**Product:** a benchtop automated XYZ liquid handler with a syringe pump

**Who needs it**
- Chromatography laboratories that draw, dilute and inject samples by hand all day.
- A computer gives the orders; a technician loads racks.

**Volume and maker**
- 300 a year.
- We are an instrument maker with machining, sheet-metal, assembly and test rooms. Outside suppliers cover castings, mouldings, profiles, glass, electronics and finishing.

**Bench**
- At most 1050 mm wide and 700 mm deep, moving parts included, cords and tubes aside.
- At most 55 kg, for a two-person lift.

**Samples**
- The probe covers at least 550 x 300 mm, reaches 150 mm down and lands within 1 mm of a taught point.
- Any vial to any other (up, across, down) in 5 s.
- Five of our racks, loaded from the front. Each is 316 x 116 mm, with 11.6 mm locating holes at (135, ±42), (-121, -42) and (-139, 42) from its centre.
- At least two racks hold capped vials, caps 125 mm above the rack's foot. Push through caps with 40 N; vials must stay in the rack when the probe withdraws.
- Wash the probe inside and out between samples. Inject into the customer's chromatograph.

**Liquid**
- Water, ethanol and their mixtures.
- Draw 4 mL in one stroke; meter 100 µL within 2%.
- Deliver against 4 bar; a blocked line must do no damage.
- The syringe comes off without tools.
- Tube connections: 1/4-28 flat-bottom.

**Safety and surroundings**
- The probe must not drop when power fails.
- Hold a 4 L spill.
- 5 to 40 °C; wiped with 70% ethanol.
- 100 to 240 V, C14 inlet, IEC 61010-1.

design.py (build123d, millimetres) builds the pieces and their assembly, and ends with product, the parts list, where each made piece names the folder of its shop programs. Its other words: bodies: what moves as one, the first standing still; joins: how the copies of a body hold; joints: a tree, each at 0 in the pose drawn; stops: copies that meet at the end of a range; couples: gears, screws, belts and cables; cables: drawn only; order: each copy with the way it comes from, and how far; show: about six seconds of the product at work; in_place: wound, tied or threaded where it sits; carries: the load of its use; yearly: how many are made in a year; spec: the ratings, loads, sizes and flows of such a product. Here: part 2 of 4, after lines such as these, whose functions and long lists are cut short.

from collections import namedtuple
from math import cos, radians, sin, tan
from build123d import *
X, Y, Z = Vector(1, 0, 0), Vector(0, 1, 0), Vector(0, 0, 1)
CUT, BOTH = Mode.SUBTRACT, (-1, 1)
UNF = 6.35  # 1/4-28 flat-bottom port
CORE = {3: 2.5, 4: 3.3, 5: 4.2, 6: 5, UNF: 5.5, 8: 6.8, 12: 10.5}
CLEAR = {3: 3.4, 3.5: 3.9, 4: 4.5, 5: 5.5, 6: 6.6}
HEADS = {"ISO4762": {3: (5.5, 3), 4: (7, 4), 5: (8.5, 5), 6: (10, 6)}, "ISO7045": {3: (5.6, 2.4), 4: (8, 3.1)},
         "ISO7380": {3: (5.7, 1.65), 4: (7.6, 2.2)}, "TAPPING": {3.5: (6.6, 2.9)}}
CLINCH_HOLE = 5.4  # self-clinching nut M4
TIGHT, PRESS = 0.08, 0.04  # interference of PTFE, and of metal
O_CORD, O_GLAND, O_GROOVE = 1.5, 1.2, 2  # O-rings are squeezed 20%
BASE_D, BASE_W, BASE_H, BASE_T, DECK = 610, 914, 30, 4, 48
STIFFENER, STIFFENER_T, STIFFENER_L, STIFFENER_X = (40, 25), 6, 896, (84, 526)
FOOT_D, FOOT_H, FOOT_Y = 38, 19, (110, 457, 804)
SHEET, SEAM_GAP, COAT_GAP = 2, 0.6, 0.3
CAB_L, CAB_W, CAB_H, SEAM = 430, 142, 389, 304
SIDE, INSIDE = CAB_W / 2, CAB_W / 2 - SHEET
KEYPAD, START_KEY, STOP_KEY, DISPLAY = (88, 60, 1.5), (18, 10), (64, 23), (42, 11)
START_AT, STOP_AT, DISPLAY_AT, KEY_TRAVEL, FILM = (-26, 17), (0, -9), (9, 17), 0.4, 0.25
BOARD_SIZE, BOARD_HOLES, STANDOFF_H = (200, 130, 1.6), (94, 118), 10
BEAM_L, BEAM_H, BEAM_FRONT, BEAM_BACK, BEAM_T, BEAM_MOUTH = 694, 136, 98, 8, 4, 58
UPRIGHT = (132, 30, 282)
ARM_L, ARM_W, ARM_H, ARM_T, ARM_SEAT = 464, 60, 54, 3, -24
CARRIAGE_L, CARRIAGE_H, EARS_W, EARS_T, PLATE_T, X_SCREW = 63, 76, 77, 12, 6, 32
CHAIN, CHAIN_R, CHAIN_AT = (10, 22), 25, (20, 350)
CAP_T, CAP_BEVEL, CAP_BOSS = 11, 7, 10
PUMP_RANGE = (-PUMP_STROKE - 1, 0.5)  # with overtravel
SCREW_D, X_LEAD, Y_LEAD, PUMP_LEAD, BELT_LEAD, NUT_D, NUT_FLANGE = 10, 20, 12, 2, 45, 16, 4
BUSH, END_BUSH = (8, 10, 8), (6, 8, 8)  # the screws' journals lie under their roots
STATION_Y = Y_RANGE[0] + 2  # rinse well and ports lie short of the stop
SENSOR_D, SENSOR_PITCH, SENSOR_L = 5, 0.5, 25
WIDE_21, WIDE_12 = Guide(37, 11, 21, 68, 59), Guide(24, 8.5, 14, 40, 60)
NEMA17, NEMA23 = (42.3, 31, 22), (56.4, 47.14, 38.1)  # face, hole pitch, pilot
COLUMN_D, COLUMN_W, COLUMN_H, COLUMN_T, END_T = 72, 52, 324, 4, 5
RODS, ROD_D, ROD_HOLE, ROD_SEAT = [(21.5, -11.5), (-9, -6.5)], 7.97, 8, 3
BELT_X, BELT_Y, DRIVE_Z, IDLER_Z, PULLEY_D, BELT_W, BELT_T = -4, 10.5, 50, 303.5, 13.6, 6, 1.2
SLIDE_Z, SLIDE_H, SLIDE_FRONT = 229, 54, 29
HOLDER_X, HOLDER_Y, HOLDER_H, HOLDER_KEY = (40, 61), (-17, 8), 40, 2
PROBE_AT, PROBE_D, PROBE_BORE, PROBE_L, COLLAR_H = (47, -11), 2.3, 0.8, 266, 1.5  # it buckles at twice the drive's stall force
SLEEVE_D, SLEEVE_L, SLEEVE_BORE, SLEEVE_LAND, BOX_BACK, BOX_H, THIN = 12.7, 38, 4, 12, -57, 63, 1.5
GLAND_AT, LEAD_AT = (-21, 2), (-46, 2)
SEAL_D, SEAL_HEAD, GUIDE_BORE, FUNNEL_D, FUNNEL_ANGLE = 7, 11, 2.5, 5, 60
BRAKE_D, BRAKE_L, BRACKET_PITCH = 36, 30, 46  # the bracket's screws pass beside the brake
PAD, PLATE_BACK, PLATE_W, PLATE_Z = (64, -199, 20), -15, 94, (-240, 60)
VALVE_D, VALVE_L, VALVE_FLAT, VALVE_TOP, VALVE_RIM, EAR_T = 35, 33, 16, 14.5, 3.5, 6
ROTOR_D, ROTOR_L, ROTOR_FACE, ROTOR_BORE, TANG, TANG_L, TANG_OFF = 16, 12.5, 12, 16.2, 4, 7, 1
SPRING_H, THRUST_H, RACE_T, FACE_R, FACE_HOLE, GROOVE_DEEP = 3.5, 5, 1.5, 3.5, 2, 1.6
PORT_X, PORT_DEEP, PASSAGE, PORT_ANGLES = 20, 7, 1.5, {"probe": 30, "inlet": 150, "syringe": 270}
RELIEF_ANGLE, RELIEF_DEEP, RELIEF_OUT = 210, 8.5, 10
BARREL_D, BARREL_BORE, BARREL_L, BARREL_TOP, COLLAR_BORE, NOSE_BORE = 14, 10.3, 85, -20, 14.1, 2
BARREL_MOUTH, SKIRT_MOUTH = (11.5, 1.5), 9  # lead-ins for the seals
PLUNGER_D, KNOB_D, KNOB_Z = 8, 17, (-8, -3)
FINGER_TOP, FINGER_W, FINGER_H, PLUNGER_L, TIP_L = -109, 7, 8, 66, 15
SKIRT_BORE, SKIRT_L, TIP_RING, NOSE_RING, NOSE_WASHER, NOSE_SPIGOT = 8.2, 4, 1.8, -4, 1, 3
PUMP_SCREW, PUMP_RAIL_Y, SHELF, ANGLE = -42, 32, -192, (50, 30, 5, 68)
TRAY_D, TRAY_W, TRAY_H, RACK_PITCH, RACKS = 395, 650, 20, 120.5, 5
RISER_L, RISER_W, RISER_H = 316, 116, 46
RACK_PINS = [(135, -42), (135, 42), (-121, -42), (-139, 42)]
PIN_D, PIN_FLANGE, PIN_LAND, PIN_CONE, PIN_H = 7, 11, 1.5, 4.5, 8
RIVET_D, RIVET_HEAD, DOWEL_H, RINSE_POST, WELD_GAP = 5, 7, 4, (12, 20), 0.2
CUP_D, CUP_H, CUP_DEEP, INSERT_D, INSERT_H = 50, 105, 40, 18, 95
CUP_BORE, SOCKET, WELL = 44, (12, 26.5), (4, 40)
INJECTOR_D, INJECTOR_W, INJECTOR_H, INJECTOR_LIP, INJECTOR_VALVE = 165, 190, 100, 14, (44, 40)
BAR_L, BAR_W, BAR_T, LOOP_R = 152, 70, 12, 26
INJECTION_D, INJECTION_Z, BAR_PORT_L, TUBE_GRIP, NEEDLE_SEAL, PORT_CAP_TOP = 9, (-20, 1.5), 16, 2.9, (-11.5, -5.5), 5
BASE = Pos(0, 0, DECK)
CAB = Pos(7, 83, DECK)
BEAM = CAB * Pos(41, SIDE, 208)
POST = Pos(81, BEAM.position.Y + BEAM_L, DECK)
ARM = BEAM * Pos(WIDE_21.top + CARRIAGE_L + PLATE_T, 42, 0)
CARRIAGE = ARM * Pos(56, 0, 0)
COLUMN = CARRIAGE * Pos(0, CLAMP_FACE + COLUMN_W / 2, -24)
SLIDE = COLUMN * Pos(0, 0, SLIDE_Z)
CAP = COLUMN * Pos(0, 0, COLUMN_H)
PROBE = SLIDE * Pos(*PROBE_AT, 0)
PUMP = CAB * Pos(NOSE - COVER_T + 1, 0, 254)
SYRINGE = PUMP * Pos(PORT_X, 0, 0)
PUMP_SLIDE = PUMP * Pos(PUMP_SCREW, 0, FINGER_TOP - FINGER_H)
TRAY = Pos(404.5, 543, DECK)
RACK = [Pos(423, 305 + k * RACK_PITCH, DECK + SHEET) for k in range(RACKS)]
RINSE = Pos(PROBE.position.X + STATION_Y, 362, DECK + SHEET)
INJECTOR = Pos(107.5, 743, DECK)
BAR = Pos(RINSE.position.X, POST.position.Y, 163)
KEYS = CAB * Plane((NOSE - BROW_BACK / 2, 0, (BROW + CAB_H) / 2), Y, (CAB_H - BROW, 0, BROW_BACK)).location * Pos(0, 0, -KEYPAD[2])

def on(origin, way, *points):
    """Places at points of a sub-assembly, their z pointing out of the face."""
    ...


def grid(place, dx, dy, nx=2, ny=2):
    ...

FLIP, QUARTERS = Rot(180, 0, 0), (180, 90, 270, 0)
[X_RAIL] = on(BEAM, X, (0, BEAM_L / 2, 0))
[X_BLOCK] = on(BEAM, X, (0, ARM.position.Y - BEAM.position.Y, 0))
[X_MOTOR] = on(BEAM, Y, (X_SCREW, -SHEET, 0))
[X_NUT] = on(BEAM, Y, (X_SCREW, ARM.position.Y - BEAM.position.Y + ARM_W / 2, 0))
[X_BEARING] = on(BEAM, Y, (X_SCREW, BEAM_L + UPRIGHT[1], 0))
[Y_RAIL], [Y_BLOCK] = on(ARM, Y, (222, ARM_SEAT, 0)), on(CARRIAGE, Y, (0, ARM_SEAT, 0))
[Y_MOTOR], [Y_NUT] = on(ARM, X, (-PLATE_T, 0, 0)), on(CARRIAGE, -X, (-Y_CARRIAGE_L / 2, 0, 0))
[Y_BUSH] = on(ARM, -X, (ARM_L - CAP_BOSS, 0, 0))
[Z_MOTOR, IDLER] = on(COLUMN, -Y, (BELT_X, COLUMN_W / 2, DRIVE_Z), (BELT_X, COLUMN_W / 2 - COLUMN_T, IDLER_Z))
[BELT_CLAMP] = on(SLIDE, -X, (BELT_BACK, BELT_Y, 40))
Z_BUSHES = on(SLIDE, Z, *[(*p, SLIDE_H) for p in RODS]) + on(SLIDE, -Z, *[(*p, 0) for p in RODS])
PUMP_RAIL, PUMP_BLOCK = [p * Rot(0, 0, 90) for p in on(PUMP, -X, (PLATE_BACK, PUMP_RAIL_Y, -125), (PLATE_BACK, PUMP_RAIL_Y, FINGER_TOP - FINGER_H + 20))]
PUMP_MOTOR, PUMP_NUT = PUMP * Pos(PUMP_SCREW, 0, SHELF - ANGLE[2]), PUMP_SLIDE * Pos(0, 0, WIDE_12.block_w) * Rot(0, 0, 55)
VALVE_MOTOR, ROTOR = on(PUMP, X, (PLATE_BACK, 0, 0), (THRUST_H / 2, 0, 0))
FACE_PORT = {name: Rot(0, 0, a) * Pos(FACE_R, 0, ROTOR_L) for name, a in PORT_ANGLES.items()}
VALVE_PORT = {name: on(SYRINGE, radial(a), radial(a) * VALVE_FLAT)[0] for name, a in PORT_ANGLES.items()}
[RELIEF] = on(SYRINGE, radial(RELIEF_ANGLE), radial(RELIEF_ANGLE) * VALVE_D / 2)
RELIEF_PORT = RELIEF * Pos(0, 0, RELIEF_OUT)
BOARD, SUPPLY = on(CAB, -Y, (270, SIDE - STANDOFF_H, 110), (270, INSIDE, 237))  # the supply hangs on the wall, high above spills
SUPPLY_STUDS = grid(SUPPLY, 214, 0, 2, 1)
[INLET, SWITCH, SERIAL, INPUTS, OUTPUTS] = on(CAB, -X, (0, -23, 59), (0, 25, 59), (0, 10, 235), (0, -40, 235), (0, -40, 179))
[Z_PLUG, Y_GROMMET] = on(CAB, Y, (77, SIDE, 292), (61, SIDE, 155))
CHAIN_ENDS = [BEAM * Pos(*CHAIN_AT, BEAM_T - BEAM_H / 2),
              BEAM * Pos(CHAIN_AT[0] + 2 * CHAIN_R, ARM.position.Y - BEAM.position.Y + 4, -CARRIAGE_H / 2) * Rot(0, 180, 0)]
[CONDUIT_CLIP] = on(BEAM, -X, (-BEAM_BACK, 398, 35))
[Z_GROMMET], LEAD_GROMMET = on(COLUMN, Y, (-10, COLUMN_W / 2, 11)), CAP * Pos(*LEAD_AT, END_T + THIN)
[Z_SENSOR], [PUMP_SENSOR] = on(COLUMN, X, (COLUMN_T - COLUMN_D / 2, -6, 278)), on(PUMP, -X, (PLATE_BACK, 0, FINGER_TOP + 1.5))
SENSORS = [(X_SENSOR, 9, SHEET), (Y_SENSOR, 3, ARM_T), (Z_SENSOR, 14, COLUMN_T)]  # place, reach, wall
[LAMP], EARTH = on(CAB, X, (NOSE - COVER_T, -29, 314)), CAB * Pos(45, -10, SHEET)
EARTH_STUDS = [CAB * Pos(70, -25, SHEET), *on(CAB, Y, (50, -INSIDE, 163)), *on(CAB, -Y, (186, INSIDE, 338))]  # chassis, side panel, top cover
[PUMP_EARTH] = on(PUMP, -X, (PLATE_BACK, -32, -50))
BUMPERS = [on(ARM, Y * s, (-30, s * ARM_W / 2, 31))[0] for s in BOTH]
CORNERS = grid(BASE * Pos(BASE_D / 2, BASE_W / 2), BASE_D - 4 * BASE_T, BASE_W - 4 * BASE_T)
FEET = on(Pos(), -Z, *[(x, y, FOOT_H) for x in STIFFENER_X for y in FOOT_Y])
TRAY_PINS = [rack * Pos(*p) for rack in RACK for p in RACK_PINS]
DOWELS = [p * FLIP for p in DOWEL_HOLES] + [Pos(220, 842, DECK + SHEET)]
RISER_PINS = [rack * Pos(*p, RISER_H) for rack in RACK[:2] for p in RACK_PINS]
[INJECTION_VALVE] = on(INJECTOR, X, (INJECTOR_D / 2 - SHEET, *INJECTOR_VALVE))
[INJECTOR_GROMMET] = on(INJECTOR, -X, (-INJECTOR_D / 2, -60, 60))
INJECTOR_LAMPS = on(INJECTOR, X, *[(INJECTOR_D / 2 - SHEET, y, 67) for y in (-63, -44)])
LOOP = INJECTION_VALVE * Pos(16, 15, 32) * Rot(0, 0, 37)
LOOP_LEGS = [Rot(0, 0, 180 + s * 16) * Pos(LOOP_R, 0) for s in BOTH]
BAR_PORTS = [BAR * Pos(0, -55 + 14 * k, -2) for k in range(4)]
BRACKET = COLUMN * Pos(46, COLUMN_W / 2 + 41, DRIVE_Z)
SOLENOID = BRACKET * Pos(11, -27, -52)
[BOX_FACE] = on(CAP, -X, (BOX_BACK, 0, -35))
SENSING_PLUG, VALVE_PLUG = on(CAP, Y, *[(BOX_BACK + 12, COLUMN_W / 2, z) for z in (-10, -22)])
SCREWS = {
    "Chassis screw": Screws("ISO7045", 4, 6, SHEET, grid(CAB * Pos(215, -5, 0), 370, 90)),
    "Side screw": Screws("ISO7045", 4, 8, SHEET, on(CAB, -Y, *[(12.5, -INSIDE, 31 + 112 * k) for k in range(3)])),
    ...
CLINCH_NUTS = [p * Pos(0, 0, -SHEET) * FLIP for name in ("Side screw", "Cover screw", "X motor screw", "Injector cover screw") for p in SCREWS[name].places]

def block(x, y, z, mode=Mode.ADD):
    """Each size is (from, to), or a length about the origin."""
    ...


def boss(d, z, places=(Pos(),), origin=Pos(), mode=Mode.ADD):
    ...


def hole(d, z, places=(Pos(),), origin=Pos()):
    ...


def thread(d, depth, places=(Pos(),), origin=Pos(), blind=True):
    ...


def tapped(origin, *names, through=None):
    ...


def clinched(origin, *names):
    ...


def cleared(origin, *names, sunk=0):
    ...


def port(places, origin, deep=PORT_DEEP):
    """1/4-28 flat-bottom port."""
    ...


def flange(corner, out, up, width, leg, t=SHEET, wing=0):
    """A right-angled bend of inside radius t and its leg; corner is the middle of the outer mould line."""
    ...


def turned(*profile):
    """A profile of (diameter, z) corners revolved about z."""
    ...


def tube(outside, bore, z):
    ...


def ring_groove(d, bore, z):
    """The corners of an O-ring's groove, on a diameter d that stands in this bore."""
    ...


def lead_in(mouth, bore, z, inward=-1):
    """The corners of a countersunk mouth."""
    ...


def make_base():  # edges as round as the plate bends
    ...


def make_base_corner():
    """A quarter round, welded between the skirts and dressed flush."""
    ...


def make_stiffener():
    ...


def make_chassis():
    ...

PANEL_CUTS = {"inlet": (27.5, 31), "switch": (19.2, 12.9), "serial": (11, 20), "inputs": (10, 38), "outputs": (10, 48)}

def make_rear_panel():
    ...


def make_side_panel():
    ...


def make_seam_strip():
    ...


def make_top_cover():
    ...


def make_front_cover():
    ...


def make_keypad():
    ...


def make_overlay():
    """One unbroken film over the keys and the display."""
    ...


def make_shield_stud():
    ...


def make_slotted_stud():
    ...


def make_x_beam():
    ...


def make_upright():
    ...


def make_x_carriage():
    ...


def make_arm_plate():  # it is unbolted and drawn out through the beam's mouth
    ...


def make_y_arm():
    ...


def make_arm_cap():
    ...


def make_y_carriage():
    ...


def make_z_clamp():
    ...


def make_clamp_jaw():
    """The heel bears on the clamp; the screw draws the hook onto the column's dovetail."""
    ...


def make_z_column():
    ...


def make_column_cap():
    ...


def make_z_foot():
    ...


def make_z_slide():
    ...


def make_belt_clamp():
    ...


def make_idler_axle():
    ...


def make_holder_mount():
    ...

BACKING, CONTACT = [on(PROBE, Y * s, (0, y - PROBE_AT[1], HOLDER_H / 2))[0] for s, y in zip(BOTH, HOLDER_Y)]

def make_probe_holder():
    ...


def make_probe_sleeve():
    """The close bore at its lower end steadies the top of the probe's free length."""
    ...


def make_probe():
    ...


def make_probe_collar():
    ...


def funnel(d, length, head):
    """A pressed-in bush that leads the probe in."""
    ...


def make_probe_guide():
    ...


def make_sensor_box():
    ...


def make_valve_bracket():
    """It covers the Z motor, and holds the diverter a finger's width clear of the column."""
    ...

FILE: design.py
# Pump
def make_pump_plate():
    with BuildPart() as part:
        block((PLATE_BACK, PLATE_BACK + 6), PLATE_W, PLATE_Z)
        block((PLATE_BACK, -1), PLATE_W, (PLATE_Z[0] + 17, PLATE_Z[1] - 17))
        with BuildSketch(Plane.YZ):
            with Locations((0, sum(PAD[1:]) / 2)):
                RectangleRounded(PAD[0], PAD[2] - PAD[1], 5)
        extrude(amount=-1)
        with BuildSketch(Plane.YZ):  # the slot's ends stop the slide
            with Locations((0, FINGER_TOP + (sum(PUMP_RANGE) - FINGER_H) / 2)):
                RectangleRounded(FINGER_W + 5, FINGER_H + PUMP_RANGE[1] - PUMP_RANGE[0], 2.5)
        extrude(amount=PLATE_BACK, mode=CUT)
        hole(9, (0, -PLATE_BACK), [VALVE_MOTOR], PUMP)
        hole(ROTOR_BORE, (-THRUST_H - SPRING_H, 0), [ROTOR], PUMP)  # for the springs and half of the thrust bearing, which centres the valve
        tapped(PUMP, "Pump rail screw", "Angle screw", "Valve motor screw", "Pump sensor screw", "Bond screw")
        tapped(PUMP, "Valve screw", through=-PLATE_BACK)
        cleared(PUMP, "Pump screw")
    return part.part


def make_pump_slide():
    face = PLATE_BACK - WIDE_12.top - PUMP_SCREW
    with BuildPart() as part:
        block((-face, face), (-13, PUMP_RAIL_Y + 20), (0, WIDE_12.block_w))
        block((face, PORT_X - PUMP_SCREW + 7), FINGER_W, (0, FINGER_H))
        fillet(part.edges().filter_by(Axis.Z).group_by(Axis.X)[-2].filter_by(lambda e: e.length < 10), 8.5)
        fillet(part.edges().filter_by(Axis.Z).group_by(Axis.X)[-1], 3)
        hole(NUT_D + 0.2, (0, WIDE_12.block_w))
        hole(4.3, (0, FINGER_H), [Pos(PORT_X - PUMP_SCREW, 0)])
        cleared(PUMP_SLIDE, "Pump block screw", sunk=2 * face)
        tapped(PUMP_SLIDE, "Pump nut screw")
    return part.part


def make_motor_angle():
    w, h, t, length = ANGLE
    origin = PUMP * Pos(PLATE_BACK, 0, SHELF)
    with BuildPart() as part:
        block((-w, 0), length, (-t, 0))
        block((-t, 0), length, (-h, 0))
        hole(NEMA17[2] + 0.2, (0, t), [PUMP_MOTOR], origin)
        cleared(origin, "Pump motor screw", "Angle screw")
    return part.part


def make_valve_body():
    with BuildPart() as part:
        with BuildSketch(Plane.YZ):
            Circle(VALVE_D / 2)
            RegularPolygon(VALVE_FLAT, 3, major_radius=False, rotation=90, mode=Mode.INTERSECT)
            with Locations((0, VALVE_TOP + 5)):
                Rectangle(VALVE_D, 10, mode=CUT)
        extrude(amount=VALVE_L)
        with BuildSketch(Plane.YZ.offset(VALVE_L)) as field:
            Circle(VALVE_D / 2 - VALVE_RIM)
            with Locations((0, VALVE_TOP - VALVE_RIM + 5)):
                Rectangle(VALVE_D, 10, mode=CUT)
            fillet(field.vertices().group_by(Axis.Y)[-1], 4.5)
        extrude(amount=-0.5, mode=CUT)
        with BuildSketch(Plane.YZ):
            SlotOverall(61, 16)
        extrude(amount=EAR_T)
        fillet([e for e in part.edges().filter_by(Axis.X) if abs(abs(e.center().Z) - 8) < 0.01 and abs(e.center().Y) < 20 and e.center().X < EAR_T], 4.5)
        hole(ROTOR_BORE, (-THRUST_H, ROTOR_L), [ROTOR], PUMP)  # the rotor seals on its lapped floor
        hole(FACE_HOLE, (0, 6), [ROTOR * p for p in FACE_PORT.values()], PUMP)
        port(VALVE_PORT.values(), PUMP)
        hole(PASSAGE, (FACE_R - VALVE_FLAT, 0), VALVE_PORT.values(), PUMP)
        port([RELIEF], PUMP, RELIEF_DEEP)
        hole(PASSAGE, (-(VALVE_D + PASSAGE) / 2, 0), [RELIEF], PUMP)  # the relief valve is open to the syringe however the rotor stands
        hole(PASSAGE, (-VALVE_FLAT, 0), [VALVE_PORT["syringe"]], PUMP)
        hole(PASSAGE, (-VALVE_FLAT, 0), [Pos(9, 5.5)])  # weep hole, which drips beside the slide's finger
        cleared(PUMP, "Valve screw")
    return part.part


def rotor_blank():
    return turned((0, 0), (ROTOR_D, 0), (ROTOR_D, ROTOR_L - 2), (ROTOR_FACE, ROTOR_L), (0, ROTOR_L))


def make_valve_rotor():  # disc springs press it on its seat; its groove links the syringe to the probe or to the inlet
    a, b = FACE_PORT["probe"].position, FACE_PORT["syringe"].position
    with BuildPart() as part:
        add(rotor_blank())
        with BuildSketch(), Locations((TANG_OFF, 0)):  # off centre, so that the valve goes together one way only
            RectangleRounded(TANG, 11, 1.6)
        extrude(amount=TANG_L, mode=CUT)
        with BuildSketch(Plane.XY.offset(ROTOR_L)):
            SlotCenterPoint(((a.X + b.X) / 2, (a.Y + b.Y) / 2), (a.X, a.Y), FACE_HOLE)
        extrude(amount=-GROOVE_DEEP, mode=CUT)
    return part.part


def make_syringe_nose():
    """1/4-28 male, sealed in the port by a washer that is tight on its spigot, and by an O-ring in the barrel."""
    plug, end = BARREL_BORE - 0.1, 11 - NOSE_WASHER
    return turned((NOSE_BORE, -7), (plug - 1, -7), (plug, -6.2), *ring_groove(plug, BARREL_BORE, NOSE_RING), (plug, 0), (BARREL_D, 0), (BARREL_D, 3),
                  (5, 3), (5, 4.5), (UNF, 4.5), (UNF, 8.5), (5, 9.2), (5, end), (NOSE_SPIGOT, end), (NOSE_SPIGOT, end + 0.7), (NOSE_BORE, end + 0.7))


def make_syringe_collar():
    return turned((COLLAR_BORE, -6), (17, -6), (17, 2.5), (16, 3), (COLLAR_BORE, 3))


def make_syringe_barrel():
    mouth, deep = BARREL_MOUTH
    return turned((mouth, -BARREL_L), (BARREL_D, -BARREL_L), (BARREL_D, 0), (mouth, 0), (BARREL_BORE, -deep), (BARREL_BORE, deep - BARREL_L))


def make_plunger():
    top = PLUNGER_L + SKIRT_L
    with BuildPart() as part:
        add(turned((0, 0), (PLUNGER_D, 0), *ring_groove(PLUNGER_D, SKIRT_BORE, PLUNGER_L + TIP_RING), (PLUNGER_D, top),
                   (2.2, top), (2.2, top + 1.2), (3, top + 1.2), (3, top + 7.2), (2.4, top + 7.4), (0, top + 7.4)))
        thread(4, 8, [FLIP])
    return part.part


def make_plunger_tip():
    """A wiping lip in front, and a skirt that an O-ring keeps pressed on the glass."""
    d, waist = BARREL_BORE + TIGHT, BARREL_BORE - 0.3
    with BuildPart() as part:
        add(turned((0, TIP_L), (d - 0.8, TIP_L), (d, TIP_L - 1), (d, TIP_L - 2), (waist, TIP_L - 3), (waist, 4), (d, 3), (d, 0),
                   *lead_in(SKIRT_MOUTH, SKIRT_BORE, 0, 1), (SKIRT_BORE, SKIRT_L), (0, SKIRT_L)))
        thread(3, 12.2, [FLIP], blind=False)
        hole(CORE[3], (0, 13))
    return part.part


def make_thumbscrew():
    return turned((0, KNOB_Z[0]), (KNOB_D, KNOB_Z[0]), (KNOB_D, KNOB_Z[1]), (7, KNOB_Z[1]), (7, 0), (3, 0), (3, 1.5), (4, 1.5), (4, 12.5), (3, 13), (0, 13))


# Bed
def riveted(*profile):
    """A pin whose shank is spun over into the sheet's countersink: flush, and liquid-tight."""
    return turned((0, -SHEET), (RIVET_HEAD, -SHEET), (RIVET_D, (RIVET_HEAD - RIVET_D) / 2 - SHEET), (RIVET_D, 0), *profile)


def rivet_holes(places, origin):
    shank = riveted((0, 0))
    with Locations(*[origin.inverse() * p for p in places]):
        add(shank, mode=CUT)


def make_tray():
    """A pan with welded corners; it lifts off the base with its pins."""
    with BuildPart() as part:
        block(TRAY_D - 4 * SHEET, TRAY_W - 4 * SHEET, (0, SHEET))
        for s in BOTH:
            flange((s * TRAY_D / 2, 0, 0), X * s, Z, TRAY_W - 4 * SHEET, TRAY_H, wing=SHEET - WELD_GAP)
            flange((0, s * TRAY_W / 2, 0), Y * s, Z, TRAY_D - 4 * SHEET, TRAY_H, wing=SHEET - WELD_GAP)
        rivet_holes(TRAY_PINS + DOWELS + [RINSE], TRAY)
    return part.part


def make_corner_weld():
    """The TIG bead that closes a corner of the tray and its bend relief, dressed round."""
    edge = 2 * SHEET
    with BuildPart() as part:
        with Locations((0, 0, edge)):
            Sphere(edge)
            Sphere(SHEET, mode=CUT)
        block((0, edge), (0, edge), (0, edge), Mode.INTERSECT)
        block((SHEET - WELD_GAP, edge), (SHEET - WELD_GAP, edge), (edge, TRAY_H))
        fillet(part.edges().filter_by(Axis.Z).sort_by_distance((edge, edge, TRAY_H))[0], SHEET)
    return part.part


def make_locating_pin():
    """Its cone leads a rack's hole onto the flange."""
    with BuildPart() as part:
        add(riveted((PIN_FLANGE, 0), (PIN_FLANGE, PIN_LAND), (PIN_D, PIN_CONE), (PIN_D, PIN_H), (0, PIN_H)))
        fillet(part.edges().group_by(Axis.Z)[-1], 3)
    return part.part


def make_tray_dowel():
    return riveted((PIN_FLANGE, 0), (PIN_FLANGE, PIN_LAND), (PIN_D, DOWEL_H), (0, DOWEL_H))


def make_rinse_post():
    d, high = RINSE_POST[0] - 0.1, RINSE_POST[1]
    return riveted((d, 0), (d, high - 2), (d - 2, high), (0, high))


def make_riser():
    with BuildPart() as part:
        block(RISER_L - 4 * SHEET, RISER_W, (RISER_H - SHEET, RISER_H))
        for s in BOTH:
            flange((s * RISER_L / 2, 0, RISER_H), X * s, -Z, RISER_W, RISER_H - 2 * SHEET)
            flange((s * RISER_L / 2, 0, 0), -Z, X * -s, RISER_W, 31 + 1.5 * s)  # feet over the tray's pins
        rivet_holes(RISER_PINS[:len(RACK_PINS)], RACK[0])
        hole(PIN_FLANGE + 0.6, (0, SHEET), [Pos(*p) for p in RACK_PINS])
    return part.part


[DRAIN] = on(RINSE, -X, (-CUP_D / 2, 0, CUP_H - CUP_DEEP - 6))


def make_rinse_cup():
    floor = CUP_H - CUP_DEEP
    with BuildPart() as part:
        add(turned((0, 0), (CUP_D, 0), (CUP_D, CUP_H), (CUP_BORE, CUP_H), (CUP_BORE, floor), (0, floor)))
        thread(SOCKET[0], SOCKET[1] + 2.5, [Pos(0, 0, floor)])
        thread(6, 9.5, [DRAIN], RINSE)  # the barb is sealed with PTFE tape
        hole(4, (floor - 6, floor), [Pos(-13, 0)])
        hole(RINSE_POST[0], (0, RINSE_POST[1] + 1))  # it lifts off its post
    return part.part


def make_rinse_insert():
    (d, stud), (well, deep) = SOCKET, WELL
    return turned((0, -stud), (10, -stud), (d, 1 - stud), (d, -2.5), (10, -2.5), (10, 0), (INSERT_D, 0), (INSERT_D, INSERT_H - 4), (INSERT_D - 6, INSERT_H),
                  (well + 2, INSERT_H), (well, INSERT_H - 1), (well, INSERT_H - deep), (0, INSERT_H - deep))


def make_injector_chassis():
    """Its floor runs on at the back as a lip, which is screwed down from above."""
    w = INJECTOR_W - 2 * SHEET
    with BuildPart() as part:
        block((-INJECTOR_D / 2 - INJECTOR_LIP, INJECTOR_D / 2 - 2 * SHEET), w - 4 * SHEET, (0, SHEET))
        flange((INJECTOR_D / 2, 0, 0), X, Z, w - 4 * SHEET, INJECTOR_H - SHEET - COAT_GAP, wing=2 * SHEET - COAT_GAP)
        for s in BOTH:
            flange((0, s * w / 2, 0), Y * s, Z, INJECTOR_D - 4 * SHEET, 22)
        fillet(part.edges().filter_by(Axis.X).group_by(Axis.Z)[-1], 2.5)
        hole(30, (0, SHEET), [INJECTION_VALVE], INJECTOR)
        hole(5.1, (0, SHEET), INJECTOR_LAMPS, INJECTOR)
        clinched(INJECTOR, "Injector cover screw")
        cleared(INJECTOR, "Injection valve screw", "Injector screw")
    return part.part


def make_injector_cover():
    back = 2 * SHEET - INJECTOR_D / 2
    with BuildPart() as part:
        block((back, INJECTOR_D / 2), INJECTOR_W - 4 * SHEET, (INJECTOR_H - SHEET, INJECTOR_H))
        flange((-INJECTOR_D / 2, 0, INJECTOR_H), -X, -Z, INJECTOR_W - 4 * SHEET, INJECTOR_H - SHEET - COAT_GAP, wing=SHEET - SEAM_GAP)
        for s in BOTH:
            flange((SHEET, s * INJECTOR_W / 2, INJECTOR_H), Y * s, -Z, INJECTOR_D - 2 * SHEET, INJECTOR_H - SHEET)
            block((-INJECTOR_D / 2, back), (s * (INJECTOR_W / 2 - SHEET), s * INJECTOR_W / 2), (SHEET, INJECTOR_H - 2 * SHEET))
        hole(12, (-SHEET, 0), [INJECTOR_GROMMET], INJECTOR)
        cleared(INJECTOR, "Injector cover screw")
    return part.part


def make_valve_ring():
    with BuildPart() as part:
        add(tube(54, 30, (SHEET, 2 * SHEET)))
        cleared(INJECTION_VALVE, "Injection valve screw")
    return part.part


def make_port_bar():
    with BuildPart() as part:
        block((13 - BAR_L, 13), (-BAR_W, 0), (-BAR_T, 0))
        fillet(part.edges().filter_by(Axis.Z).group_by(Axis.X)[-1], 3)
        with BuildSketch():  # spill recess
            with Locations((0, -34)):
                SlotOverall(62, 18, rotation=90)
        extrude(amount=-2, mode=CUT)
        hole(INJECTION_D, (-BAR_T, 0), BAR_PORTS[:1], BAR)
        hole(SEAL_D, (-BAR_T, 0), BAR_PORTS[1:], BAR)
        hole(CLEAR[6], (-BAR_T, 0), [Pos(-68, -30)])
        tapped(BAR, "Port bar screw")
    return part.part


def make_injection_port():
    """Its shank is knurled; a steel floor parts the 1/4-28 port below from the needle seal's seat above."""
    d, (bottom, top) = INJECTION_D + PRESS, INJECTION_Z
    with BuildPart() as part:
        add(turned((1, bottom), (d - 0.6, bottom), (d, bottom + 0.6), (d, 0), (SEAL_HEAD, 0), (SEAL_HEAD, top), (1, top)))
        port([Pos(0, 0, bottom) * FLIP], Pos())
        hole(6, (NEEDLE_SEAL[1] + 0.5, top))
        hole(CORE[6], (NEEDLE_SEAL[0], top))
    return part.part


def make_port_cap():
    """A knurled funnel that shuts the seal in; it seats on the port, metal on metal."""
    nose, seat = NEEDLE_SEAL[1], INJECTION_Z[1]
    return turned((GUIDE_BORE, nose), (4.7, nose), (4.7, -3.4), (6, -2.8), (6, 0), (4.7, 0), (4.7, seat), (SEAL_HEAD, seat), (SEAL_HEAD, PORT_CAP_TOP),
                  *lead_in(FUNNEL_D, GUIDE_BORE, PORT_CAP_TOP))


def make_needle_seal():  # tight in its seat and on the probe
    return tube(CORE[6] + PRESS, PROBE_D - 0.05, NEEDLE_SEAL)


def make_drain_port():
    with BuildPart() as part:
        add(funnel(SEAL_D + TIGHT, BAR_PORT_L, 3))
        hole(TUBE_GRIP, (-BAR_PORT_L, -8))  # grips the 3 mm drain tube
    return part.part


# Bought parts
def make_screw(standard, d, length):
    across, high = HEADS[standard][d]
    with BuildPart() as part:
        boss(across, (0, high))
        fillet(part.edges().group_by(Axis.Z)[-1], 0.3 if standard == "ISO4762" else 0.8 * high)
        boss(d, (-length, 0))
        with BuildSketch(Plane.XY.offset(high)):
            if standard in ("ISO7045", "TAPPING"):
                Rectangle(0.5 * across, 0.2 * d)
                Rectangle(0.2 * d, 0.5 * across)
            else:
                RegularPolygon((0.4 if standard == "ISO4762" else 0.32) * d, 6, major_radius=False)
        extrude(amount=-0.55 * high, mode=CUT)
    return part.part


def make_nut(d, flats, high):
    with BuildPart() as part:
        with BuildSketch():
            RegularPolygon(flats / 2, 6, major_radius=False)
            Circle(d / 2, mode=CUT)
        extrude(amount=high)
    return part.part


def screws(name):
    s = SCREWS[name]
    screw = make_screw(s.standard, s.d, s.length)
    return [p * Pos(0, 0, s.grip) * screw for p in s.places]


def rail_outline(guide, play=0):
    w, h = guide.width / 2 + play, guide.height
    half = [(w, 0), (w, h - 4.5), (w - 1.5, h - 3), (w, h - 1.5), (w, h + play)]
    return half + [(-u, v) for u, v in reversed(half)]


def make_rail(guide, length, place, name):
    with BuildPart() as part:
        with BuildSketch(Plane.YZ):
            Polygon(*rail_outline(guide), align=None)
        extrude(amount=length / 2, both=True)
        cleared(place, name, sunk=guide.height)
    return part.part


def make_guide_block(guide, place, name):
    s = SCREWS[name]
    with BuildPart() as part:
        block(guide.block_l, guide.block_w, (3, guide.top))
        with BuildSketch(Plane.YZ):
            Polygon(*rail_outline(guide, 0.02), align=None)
        extrude(amount=guide.block_l, both=True, mode=CUT)
        thread(s.d, 1.2 * (s.length - s.grip), s.places, place, blind=False)
    return part.part


def make_stepper_17():
    with BuildPart() as part:
        block(NEMA17[0], NEMA17[0], (-40, 0))
        chamfer(part.edges().filter_by(Axis.Z), 4)
        boss(NEMA17[2], (0, 2))
        hole(8.04, (-20, 2))
        hole(3, (-6, 0), grid(Pos(), NEMA17[1], NEMA17[1]))
    return part.part


def make_stepper_23(length, shaft):
    with BuildPart() as part:
        block(NEMA23[0], NEMA23[0], (-length, 0))
        fillet(part.edges().filter_by(Axis.Z), 4)
        with GridLocations(NEMA23[1], NEMA23[1], 2, 2):
            block(10, 10, (-length, -5), CUT)
            Hole(2.5)
        boss(NEMA23[2], (0, 1.6))
        hole(shaft + 0.04, (-20, 2))
        hole(3, (-length, 6 - length), grid(Pos(), BRACKET_PITCH, 0, 2, 1))
    return part.part


def make_lead_screw(length, journal):
    """The rotor of a stepper with an integral lead screw."""
    with BuildPart() as part:
        boss(8, (-19.9, 2.1))
        boss(SCREW_D, (2.1, length))
        if journal:
            boss(END_BUSH[0] - 0.04, (length, length + journal))
    return part.part


def make_lead_nut():
    with BuildPart() as part:
        add(turned((SCREW_D, -20), (NUT_D, -20), (NUT_D, 0), (28, 0), (28, NUT_FLANGE), (SCREW_D, NUT_FLANGE)))
        block(NUT_D + 2, 30, 50, Mode.INTERSECT)
        hole(CLEAR[3], (0, NUT_FLANGE), grid(Pos(), 0, 22, 1))
    return part.part


def make_end_bearing():  # it floats on its screws, and is tightened with the nut run up to it
    with BuildPart() as part:
        with BuildSketch():
            SlotOverall(44, 14, rotation=90)
        extrude(amount=4)
        boss(20, (0, 8.5))
        hole(END_BUSH[0], (0, 8.5))
        hole(CLEAR[5], (0, 4), SCREWS["End bearing screw"].places, X_BEARING)
    return part.part


def make_chain_end():
    high, wide = CHAIN
    with BuildPart() as part:
        block(15, (-34, 0), (0, 2))
        block(high, (-16, 0), (0, wide))
        block(high - 3, (-16, 0), (3, wide - 3), CUT)
        cleared(CHAIN_ENDS[0], "Chain screw")
    return part.part


def make_conduit_clip():
    eye = on(Pos(), Y, (0, 0, 8))
    with BuildPart() as part:
        block((0, 20), 12, (0, 1))
        boss(16, (-6, 6), eye)
        hole(14, (-6, 6), eye)
        cleared(CONDUIT_CLIP, "Conduit screw")
    return part.part


def make_pump_sensor():  # it sees the slide's finger when the syringe is empty
    with BuildPart() as part:
        block(8, (-40, 0), (0, 8))
        cleared(PUMP_SENSOR, "Pump sensor screw")
    return part.part


def make_relief_valve():
    with BuildPart() as part:
        add(turned((0, -RELIEF_DEEP), (5, -RELIEF_DEEP), (5, 2 - RELIEF_DEEP), (UNF, 2 - RELIEF_DEEP), (UNF, RELIEF_OUT), (0, RELIEF_OUT)))
        add(Pos(0, 0, 0.5) * make_nut(UNF, 10, RELIEF_OUT - 0.5))
        port([Pos(0, 0, RELIEF_OUT)], Pos())
    return part.part


def make_z_motor():
    """With its brake behind it."""
    with BuildPart() as part:
        add(make_stepper_23(41, 6.35))
        boss(BRAKE_D, (-41 - BRAKE_L, -41))
    return part.part


def make_z_shaft():
    with BuildPart() as part:
        boss(6.35, (-19.9, 21))
        block((2.7, 4), 7, (5, 21), CUT)
    return part.part


def make_pulley():  # teeth left off
    with BuildPart() as part:
        add(turned((6.35, 5), (18, 5), (18, 12), (PULLEY_D, 12), (PULLEY_D, 19), (18, 19), (18, 20.5), (6.35, 20.5)))
        hole(3, (0, 9.5), on(Pos(), X, (0, 0, 8.5)))
    return part.part


def make_idler():
    return turned((5, 7.1), (18, 7.1), (18, 8), (PULLEY_D, 8), (PULLEY_D, 15), (18, 15), (18, 15.9), (5, 15.9))


def make_belt():  # teeth left off
    with BuildPart() as part:
        with BuildSketch(Plane.XZ):
            SlotCenterToCenter(IDLER_Z - DRIVE_Z, PULLEY_D + 2 * BELT_T, rotation=90)
            SlotCenterToCenter(IDLER_Z - DRIVE_Z, PULLEY_D, rotation=90, mode=CUT)
        extrude(amount=BELT_W / 2, both=True)
    return part.part


def make_valve_motor():
    with BuildPart() as part:
        boss(42, (-45, 0))
        with BuildSketch():
            SlotOverall(58, 10, rotation=90)
        extrude(amount=-2)
        hole(8.04, (-20, 0))
        cleared(VALVE_MOTOR, "Valve motor screw")
    return part.part


def make_valve_shaft():
    shoulder = THRUST_H / 2 - 0.5 - PLATE_BACK
    with BuildPart() as part:
        boss(8, (-19.9, shoulder + TANG_L))
        with Locations((TANG_OFF, 0)), GridLocations(TANG + 3.95, 0, 2, 1):
            block(4, 8, (shoulder, shoulder + TANG_L), CUT)
    return part.part


def make_o_ring(bore):
    """As it lies on the floor of its groove, before this bore squeezes it."""
    return Torus(bore / 2 - O_GLAND + O_CORD / 2, O_CORD / 2)


def make_fitting():
    """1/4-28 nut and ferrule with the tube's end in them, the ferrule's face at the origin."""
    with BuildPart() as part:
        add(turned((1.6, 0), (5, 0), (5, 2), (UNF, 2), (UNF, 14), (9.5, 14), (9.5, 24), (1.6, 24)))
        with PolarLocations(5, 12):
            block(1.2, 1, (14, 24), CUT)
    return part.part


def make_tube_clip(width=52, holes=()):
    with BuildPart() as part:
        with BuildSketch():
            RectangleRounded(width, 53, 4)
        extrude(amount=2.5)
        with GridLocations(30, 0, 2, 1):
            block(2.5, 40, (2.5, 15))
        fillet(part.edges().filter_by(Axis.X).group_by(Axis.Z)[-1], 5)
        block(27.5, (-16, 14), (11, 13.5))
        block(27.5, (-16, -13.5), (2.5, 11))
        if holes:
            hole(4, (0, 2.5), grid(Pos(), *holes))
    return part.part


def make_spring_clip():
    with BuildPart() as part:
        with BuildSketch(Plane.YZ):
            with BuildLine():
                Polyline((0, 0), (6, 0), (6, 4))
                ThreePointArc((6, 4), (13, 16), (9, 25))
                Polyline((9, 25), (11, 30), (10.4, 30), (8.4, 25))
                ThreePointArc((8.4, 25), (12.4, 16), (5.4, 4.4))
                Polyline((5.4, 4.4), (5.4, 0.6), (0, 0.6), (0, 0))
            make_face()
            mirror(about=Plane.YZ)
        extrude(amount=5, both=True)
        hole(CLEAR[3], (0, 1))
    return part.part


def make_strain_relief():  # the spiral drawn straight and slotted
    with BuildPart() as part:
        add(turned((7, -7), (12, -7), (12, 0), (15, 0), (16, 6), (15, 16), (12, 44), (7, 44)))
        with BuildSketch():
            RegularPolygon(8, 6, major_radius=False)
            Circle(3.5, mode=CUT)
        extrude(amount=5)
        with Locations(*[Pos(0, 0, 19 + 3.5 * k) * Rot(0, 0, 180 * k) for k in range(7)]):
            block(16, (-1, 8), 1.5, CUT)
    return part.part


def make_grommet(wall, d=8):
    return turned((d - 3, -wall - 2), (d, -wall - 2), (d + 1, -wall), (d, -wall), (d, 0), (d + 3, 0), (d + 3, 3), (d - 3, 3))


def make_box_plug(d, length):  # socket and plug as one
    return turned((0, -4), (6, -4), (7, -THIN), (6, -THIN), (6, 0), (9, 0), (9, 2), (d, 2), (d, length), (0, length))


def make_z_plug():  # socket and plug as one
    return turned((10, -8), (12, -8), (13, -SHEET), (12, -SHEET), (12, 0), (20, 0), (20, 4), (17, 4), (17, 16), (15, 16), (15, 30), (10, 30))


def make_panel_part(name, proud, deep):
    """A connector that snaps into the rear panel."""
    w, h = PANEL_CUTS[name]
    with BuildPart() as part:
        block(w + 3, h + 3, (0, 1 if name == "serial" else proud))
        block(w - 0.2, h - 0.2, (-deep, 0))
        block(5, h + 1, (-SHEET - 2, -SHEET))
        if name == "serial":  # IEC 60807-3 shell E, with its screw locks
            block(12.5, 30.8, (0, 1))
            block(7.9, 16.3, (0, proud))
            boss(4.8, (0, proud), grid(Pos(), 0, 25, 1))
            hole(2.8, (1, proud), grid(Pos(), 0, 25, 1))
        if name == "inlet":  # IEC 60320 C14
            block(24, 16, (proud - 16, proud), CUT)
            with Locations((-7, -2), (7, -2), (0, 2)):
                block(2, 4, (proud - 16, proud - 3))
    return part.part


def make_mains_plug():
    with BuildPart() as part:
        block(23.6, 15.6, (-13, 14))
        add(turned((0, 14), (13, 14), (10, 32), (0, 32)))
        with Locations((-7, -2), (7, -2), (0, 2)):
            block(2, 4, (-13, 1), CUT)
    return part.part


def make_switch():
    with BuildPart() as part:
        block(19, 12.7, (-11, 0))
        block(21, 15, (0, 2))
        with BuildSketch(Plane.XZ):
            Polygon((-8, 2), (8, 2), (8.3, 5.1), (-8.3, 3.1), align=None)
        extrude(amount=5, both=True)
        with GridLocations(7, 0, 2, 1):
            block(0.8, 4.8, (-17.1, -11))
    return part.part


def make_supply():
    with BuildPart() as part:
        block(200, 98, (0, 38))
        block(226, 30, (0, 1))
        hole(CLEAR[4], (0, 1), SUPPLY_STUDS, SUPPLY)
    return part.part


def make_board():
    with BuildPart() as part:
        block(*BOARD_SIZE[:2], (0, BOARD_SIZE[2]))
        hole(3.2, (0, BOARD_SIZE[2]), SCREWS["Board screw"].places, BOARD)
    return part.part


def make_pad(size, z):
    with BuildPart() as part:
        block(*size, z)
    return part.part


def make_display():
    with BuildPart() as part:
        block(*DISPLAY, (0, 1.2))
        block(DISPLAY[0] + 4, DISPLAY[1] + 4, (-6, 0))
    return part.part


def make_led(d):
    with BuildPart() as part:
        boss(d, (0, 1.72 * d))
        fillet(part.edges().group_by(Axis.Z)[-1], 0.45 * d)
        boss(d + 0.8, (0, 1))
        with GridLocations(2.5, 0, 2, 1):
            block(0.5, 0.5, (-4, 0))
    return part.part


def make_level_sensor():
    with BuildPart() as part:
        block(36, (-6, 20), (-THIN - 10, -THIN))
        hole(3, (-8, 0))
    return part.part


SOLENOID_PORTS = [on(SOLENOID, way, way * 10 + Z * 17)[0] for way in (-Y, X, Y)]


def make_solenoid():
    with BuildPart() as part:
        boss(24, (0, 68))
        block((-13, -11), 24, (0, 68), CUT)
        hole(10, (0, 3), SOLENOID_PORTS, SOLENOID)
        hole(UNF, (-PORT_DEEP + 0.5, 0), SOLENOID_PORTS, SOLENOID)
        block(3, 3, (15.5, 18.5), CUT)
        hole(PASSAGE, (-9, 0), SOLENOID_PORTS, SOLENOID)
        tapped(SOLENOID, "Solenoid screw", through=6)
    return part.part


def make_injection_valve():
    with BuildPart() as part:
        block(56, 56, (-90, 0))
        boss(28, (0, 24))
        tapped(INJECTION_VALVE, "Injection valve screw", through=8)
        hole(1.6, (-18, 0), [LOOP * leg for leg in LOOP_LEGS], INJECTION_VALVE)
    return part.part


def make_sample_loop():
    with BuildPart() as part:
        with BuildSketch(Plane.XZ):  # close-wound turns
            with Locations((LOOP_R, 4.5)), GridLocations(0, 1.5, 1, 7):
                Circle(0.9)
        revolve(axis=Axis.Z)
        boss(1.6, (-18, 0), LOOP_LEGS)
        with PolarLocations(LOOP_R, 2, 110):  # ties
            block(4, 2.5, (-2, 11))
    return part.part


def make_line_filter():
    with BuildPart() as part:
        with BuildSketch(Plane.YZ):
            RegularPolygon(6, 6, major_radius=False)
        extrude(amount=14, both=True)
        boss(7, (-24, 24), on(Pos(), X, (0, 0, 0)))
    return part.part


def make_stud_buffer(d, high, stud, length):
    return turned((0, -length), (stud, -length), (stud, 0), (d, 0), (0.85 * d, high), (0, high))


X_SCREW_L, Y_SCREW_L, PUMP_SCREW_L = BEAM_L + UPRIGHT[1], ARM_L + PLATE_T - CAP_BOSS - 2, 130
PORT_REACH = (BAR_PORTS[0].position.Y - PROBE.position.Y, STATION_Y)
SEATED = Pos(0, 0, -PORT_DEEP)
PORT_OUTLET = BAR_PORTS[0] * Pos(0, 0, INJECTION_Z[0]) * FLIP
PUSH_RINGS = [COLUMN * Pos(*PROBE_AT, 2 - END_T)] + [p * Pos(0, 0, 2 - BAR_T) for p in BAR_PORTS[1:]]

if __name__ == "__main__":
    stiffener, strip, pin, riser, guide = make_stiffener(), make_seam_strip(), make_locating_pin(), make_riser(), make_probe_guide()
    foot, bumper, clip, fitting, nut = make_stud_buffer(FOOT_D, FOOT_H, 6, 10), make_stud_buffer(10, 10, 4, 6), make_tube_clip(), make_fitting(), make_lead_nut()
    bush, rod, standoff = tube(BUSH[1] + PRESS, BUSH[0], (-BUSH[2], 0)), tube(ROD_D, 0, (-ROD_SEAT, COLUMN_H + ROD_SEAT - 0.2)), tube(4.2, 3, (0, STANDOFF_H))

    sensor, set_screw, grommet, led = tube(SENSOR_D, 0, (-SENSOR_L, 0)), tube(3, 0, (-5, 0)), make_grommet(SHEET, 12), make_led(5)
    hex_nut, thin_nut, corner, drain_port = make_nut(4, 7, 3.2), make_nut(SENSOR_D, 8, 2.5), make_base_corner(), make_drain_port()
    clinch_nut = turned((4, -0.9), (CLINCH_HOLE, -0.9), (CLINCH_HOLE, 0), (7.9, 0), (7.9, 2), (4, 2))
    stud, lug, push_ring = tube(4, 0, (0, 10)), tube(9.5, 4.3, (0, 0.8)), tube(12, SEAL_D, (-0.8, 0))
    bead, dowel, chain_end, washer = make_corner_weld(), make_tray_dowel(), make_chain_end(), tube(7, 3.2, (0, 0.5))
    assembly = Compound(children=[
        BASE * make_base(),  # Base-1
        *[p * Rot(0, 0, angle) * corner for p, angle in zip(CORNERS, QUARTERS)],  # Base corner
        *[Pos(x, BASE_W / 2, FOOT_H) * stiffener for x in STIFFENER_X],  # Stiffener
        *[p * foot for p in FEET],  # Foot
        CAB * make_chassis(),  # Chassis-1
        CAB * make_rear_panel(),  # Rear panel-1
        CAB * Pos(0, -INSIDE, 0) * make_side_panel(),  # Side panel-1
        *[CAB * Pos(0, y, SEAM) * strip for y in (-INSIDE, INSIDE - SHEET)],  # Seam strip
        CAB * Pos(0, 0, CAB_H) * make_top_cover(),  # Top cover-1
        CAB * make_front_cover(),  # Front cover-1
        KEYS * make_keypad(),  # Keypad-1
        KEYS * Pos(0, 0, KEYPAD[2]) * make_overlay(),  # Overlay-1
        KEYS * Pos(*DISPLAY_AT) * make_display(),  # Display-1
        KEYS * Pos(*START_AT) * make_pad(START_KEY, (0, 0.5)),  # Start switch-1
        KEYS * Pos(*START_AT) * make_pad(START_KEY, (0.5 + KEY_TRAVEL, KEYPAD[2])),  # Start key-1
        KEYS * Pos(*STOP_AT) * make_pad(STOP_KEY, (0, 0.5)),  # Stop switch-1
        KEYS * Pos(*STOP_AT) * make_pad(STOP_KEY, (0.5 + KEY_TRAVEL, KEYPAD[2])),  # Stop key-1
        LAMP * Pos(0, 0, -1) * make_led(3),  # Power lamp-1
        SCREWS["Stud screw"].places[0] * FLIP * make_slotted_stud(),  # Slotted stud-1
        SCREWS["Stud screw"].places[1] * FLIP * make_shield_stud(),  # Shield stud-1
        *[p * clip for p in on(CAB, -Y, (42.5, -SIDE, 163), (484, -SIDE, 165))],  # Black clip
        on(CAB, Y, (186, SIDE, 332))[0] * Rot(0, 0, 180) * clip,  # Beige clip-1
        Pos(45, 492, DECK) * Rot(0, 0, -90) * make_tube_clip(78, (62, 30)),  # Deck clip-1
        Pos(185, 886, DECK) * make_pad((19, 19), (0, 4)),  # Tie mount-1
        INLET * make_panel_part("inlet", 3, 28),  # Mains inlet-1
        INLET * make_mains_plug(),  # Mains plug-1
        SWITCH * make_switch(),  # Mains switch-1
        SERIAL * make_panel_part("serial", 6, 12),  # Serial socket-1
        INPUTS * make_panel_part("inputs", 19, 12),  # Input terminals-1
        OUTPUTS * make_panel_part("outputs", 19, 12),  # Output terminals-1
        SUPPLY * make_supply(),  # Power supply-1
        *[p * Pos(0, 0, -SHEET) * stud for p in SUPPLY_STUDS],  # Supply stud
        *[p * Pos(0, 0, 1) * hex_nut for p in SUPPLY_STUDS],  # Supply nut
        *[p * lug for p in [EARTH, *EARTH_STUDS, PUMP_EARTH]],  # Earth lug
        *[p * Pos(0, 0, -SHEET) * stud for p in EARTH_STUDS],  # Earth stud
        *[p * Pos(0, 0, 0.8) * hex_nut for p in EARTH_STUDS],  # Earth nut
        *[p * clinch_nut for p in CLINCH_NUTS],  # Clinch nut
        BOARD * make_board(),  # Controller board-1
        *[p * Pos(0, 0, -STANDOFF_H) * standoff for p in SCREWS["Board screw"].places],  # Standoff
        Z_PLUG * make_z_plug(),  # Z plug-1
        *[p * grommet for p in (Y_GROMMET, INJECTOR_GROMMET)],  # Grommet
        BEAM * make_x_beam(),  # X beam-1
        POST * make_upright(),  # Upright-1
        X_RAIL * make_rail(WIDE_21, BEAM_L - 4, X_RAIL, "X rail screw"),  # X rail-1
        X_BLOCK * make_guide_block(WIDE_21, X_BLOCK, "X block screw"),  # X block-1
        X_MOTOR * make_stepper_23(56, 8),  # X motor-1
        X_MOTOR * make_lead_screw(X_SCREW_L, 10),  # X lead screw-1
        X_BEARING * make_end_bearing(),  # End bearing-1
        X_NUT * nut,  # X nut-1
        ARM * make_x_carriage(),  # X carriage-1
        *[p * bumper for p in BUMPERS],  # Bumper
        ARM * make_arm_plate(),  # Arm plate-1
        ARM * make_y_arm(),  # Y arm-1
        ARM * Pos(ARM_L, 0, 0) * make_arm_cap(),  # Arm cap-1
        Y_RAIL * make_rail(WIDE_12, 410, Y_RAIL, "Y rail screw"),  # Y rail-1
        Y_BLOCK * make_guide_block(WIDE_12, Y_BLOCK, "Y block screw"),  # Y block-1
        Y_MOTOR * make_stepper_17(),  # Y motor-1
        Y_MOTOR * make_lead_screw(Y_SCREW_L, 10),  # Y lead screw-1
        Y_NUT * nut,  # Y nut-1
        CARRIAGE * make_y_carriage(),  # Y carriage-1
        CARRIAGE * make_z_clamp(),  # Z clamp-1
        CARRIAGE * make_clamp_jaw(),  # Clamp jaw-1
        Y_BUSH * tube(END_BUSH[1] + PRESS, END_BUSH[0], (-END_BUSH[2], 0)),  # End bush-1
        *[p * bush for p in Z_BUSHES],  # Bush
        *[p * Pos(0, 0, reach) * sensor for p, reach, _ in SENSORS],  # Home sensor
        *[p * Pos(0, 0, -wall) * FLIP * thin_nut for p, _, wall in SENSORS],  # Lock nut
        *[p * chain_end for p in CHAIN_ENDS],  # Chain end
        CONDUIT_CLIP * make_conduit_clip(),  # Conduit clip-1
        COLUMN * make_z_column(),  # Z column-1
        CAP * make_column_cap(),  # Column cap-1
        COLUMN * make_z_foot(),  # Z foot-1
        *[COLUMN * Pos(*p) * rod for p in RODS],  # Guide rod
        Z_MOTOR * make_z_motor(),  # Z motor-1
        Z_MOTOR * make_z_shaft(),  # Z motor shaft-1
        Z_MOTOR * make_pulley(),  # Drive pulley-1
        on(Z_MOTOR, X, (7.7, 0, 8.5))[0] * set_screw,  # Set screw-1
        IDLER * make_idler_axle(),  # Idler axle-1
        IDLER * make_idler(),  # Idler pulley-1
        IDLER * Pos(0, 0, 16) * tube(7, 3.2, (0, 0.6)),  # Idler clip-1
        COLUMN * Pos(BELT_X, BELT_Y, (DRIVE_Z + IDLER_Z) / 2) * make_belt(),  # Belt-1
        SLIDE * make_z_slide(),  # Z slide-1
        BELT_CLAMP * make_belt_clamp(),  # Belt clamp-1
        SLIDE * make_holder_mount(),  # Holder mount-1
        SLIDE * make_probe_holder(),  # Probe holder-1
        *[p * Pos(0, 0, HOLDER_X[1] - SLIDE_FRONT) * washer for p in SCREWS["Holder screw"].places],  # Holder washer
        BACKING * Pos(0, 0, PROBE_D / 2 - 1) * set_screw,  # Set screw-2
        CONTACT * turned((0, PROBE_D / 2 - 19), (2, PROBE_D / 2 - 19), (2, -7), (3, -7), (3, 0), (5, 0), (5, 10), (0, 10)),  # Sensing contact-1
        PROBE * make_probe_sleeve(),  # Probe sleeve-1
        PROBE * Pos(0, 0, HOLDER_H) * SEATED * make_probe(),  # Probe-1
        PROBE * Pos(0, 0, HOLDER_H) * SEATED * make_probe_collar(),  # Probe collar-1
        PROBE * Pos(0, 0, HOLDER_H) * SEATED * fitting,  # Probe fitting-1
        COLUMN * Pos(*PROBE_AT) * guide,  # Probe guide-1
        *[p * push_ring for p in PUSH_RINGS],  # Retaining ring
        CAP * make_sensor_box(),  # Sensor box-1
        BOX_FACE * Rot(0, 0, 180) * make_level_sensor(),  # Level sensor-1
        SENSING_PLUG * make_box_plug(6, 17),  # Sensing plug-1
        VALVE_PLUG * make_box_plug(8.5, 30),  # Diverter plug-1
        BOX_FACE * make_spring_clip(),  # Spring clip-1
        CAP * Pos(*GLAND_AT, END_T + THIN) * make_strain_relief(),  # Strain relief-1
        LEAD_GROMMET * make_grommet(THIN),  # Lead grommet-1
        Z_GROMMET * make_grommet(COLUMN_T),  # Column grommet-1
        BRACKET * make_valve_bracket(),  # Valve bracket-1
        SOLENOID * make_solenoid(),  # Solenoid valve-1
        *[p * Pos(0, 0, 0.5) * SEATED * fitting for p in SOLENOID_PORTS[:2]],  # Diverter fitting
        SOLENOID_PORTS[2] * Pos(0, 0, 0.5) * SEATED * fitting,  # Outlet fitting-1
        PUMP * make_pump_plate(),  # Pump plate-1
        PUMP_RAIL * make_rail(WIDE_12, 130, PUMP_RAIL, "Pump rail screw"),  # Pump rail-1
        PUMP_BLOCK * make_guide_block(WIDE_12, PUMP_BLOCK, "Pump block screw"),  # Pump block-1
        PUMP_SLIDE * make_pump_slide(),  # Pump slide-1
        PUMP_SENSOR * make_pump_sensor(),  # Pump sensor-1
        PUMP_NUT * nut,  # Pump nut-1
        PUMP * Pos(PLATE_BACK, 0, SHELF) * make_motor_angle(),  # Motor angle-1
        PUMP_MOTOR * make_stepper_17(),  # Pump motor-1
        PUMP_MOTOR * make_lead_screw(PUMP_SCREW_L, 0),  # Pump lead screw-1
        VALVE_MOTOR * make_valve_motor(),  # Valve motor-1
        VALVE_MOTOR * make_valve_shaft(),  # Valve motor shaft-1
        PUMP * make_valve_body(),  # Valve body-1
        ROTOR * make_valve_rotor(),  # Valve rotor-1
        ROTOR * tube(16, 8, (-RACE_T, 0)),  # Thrust race-1
        ROTOR * tube(16, 8.2, (-THRUST_H, -RACE_T)),  # Thrust bearing-1
        ROTOR * Pos(0, 0, -THRUST_H - SPRING_H) * tube(16, 8.2, (0, SPRING_H)),  # Disc springs-1
        RELIEF * make_relief_valve(),  # Relief valve-1
        RELIEF_PORT * SEATED * fitting,  # Vent fitting-1
        VALVE_PORT["syringe"] * SEATED * tube(5.2, NOSE_SPIGOT - TIGHT, (0, NOSE_WASHER)),  # Nose washer-1
        SYRINGE * Pos(0, 0, BARREL_TOP + NOSE_RING) * make_o_ring(BARREL_BORE),  # Nose O-ring-1
        SYRINGE * Pos(0, 0, FINGER_TOP + PLUNGER_L + TIP_RING) * make_o_ring(SKIRT_BORE),  # Tip O-ring-1
        VALVE_PORT["inlet"] * SEATED * fitting,  # Inlet fitting-1
        VALVE_PORT["probe"] * SEATED * fitting,  # Transfer fitting-1
        SYRINGE * Pos(0, 0, BARREL_TOP) * make_syringe_nose(),  # Syringe nose-1
        SYRINGE * Pos(0, 0, BARREL_TOP) * make_syringe_collar(),  # Syringe collar-1
        SYRINGE * Pos(0, 0, BARREL_TOP) * make_syringe_barrel(),  # Syringe barrel-1
        SYRINGE * Pos(0, 0, FINGER_TOP) * make_plunger(),  # Plunger-1
        SYRINGE * Pos(0, 0, FINGER_TOP + PLUNGER_L) * make_plunger_tip(),  # Plunger tip-1
        SYRINGE * Pos(0, 0, FINGER_TOP - FINGER_H) * make_thumbscrew(),  # Thumbscrew-1
        TRAY * make_tray(),  # Tray-1
        *[p * Rot(0, 0, angle) * bead for p, angle in zip(grid(TRAY, TRAY_D - 4 * SHEET, TRAY_W - 4 * SHEET), QUARTERS)],  # Corner weld
        *[p * riser for p in RACK[:2]],  # Riser
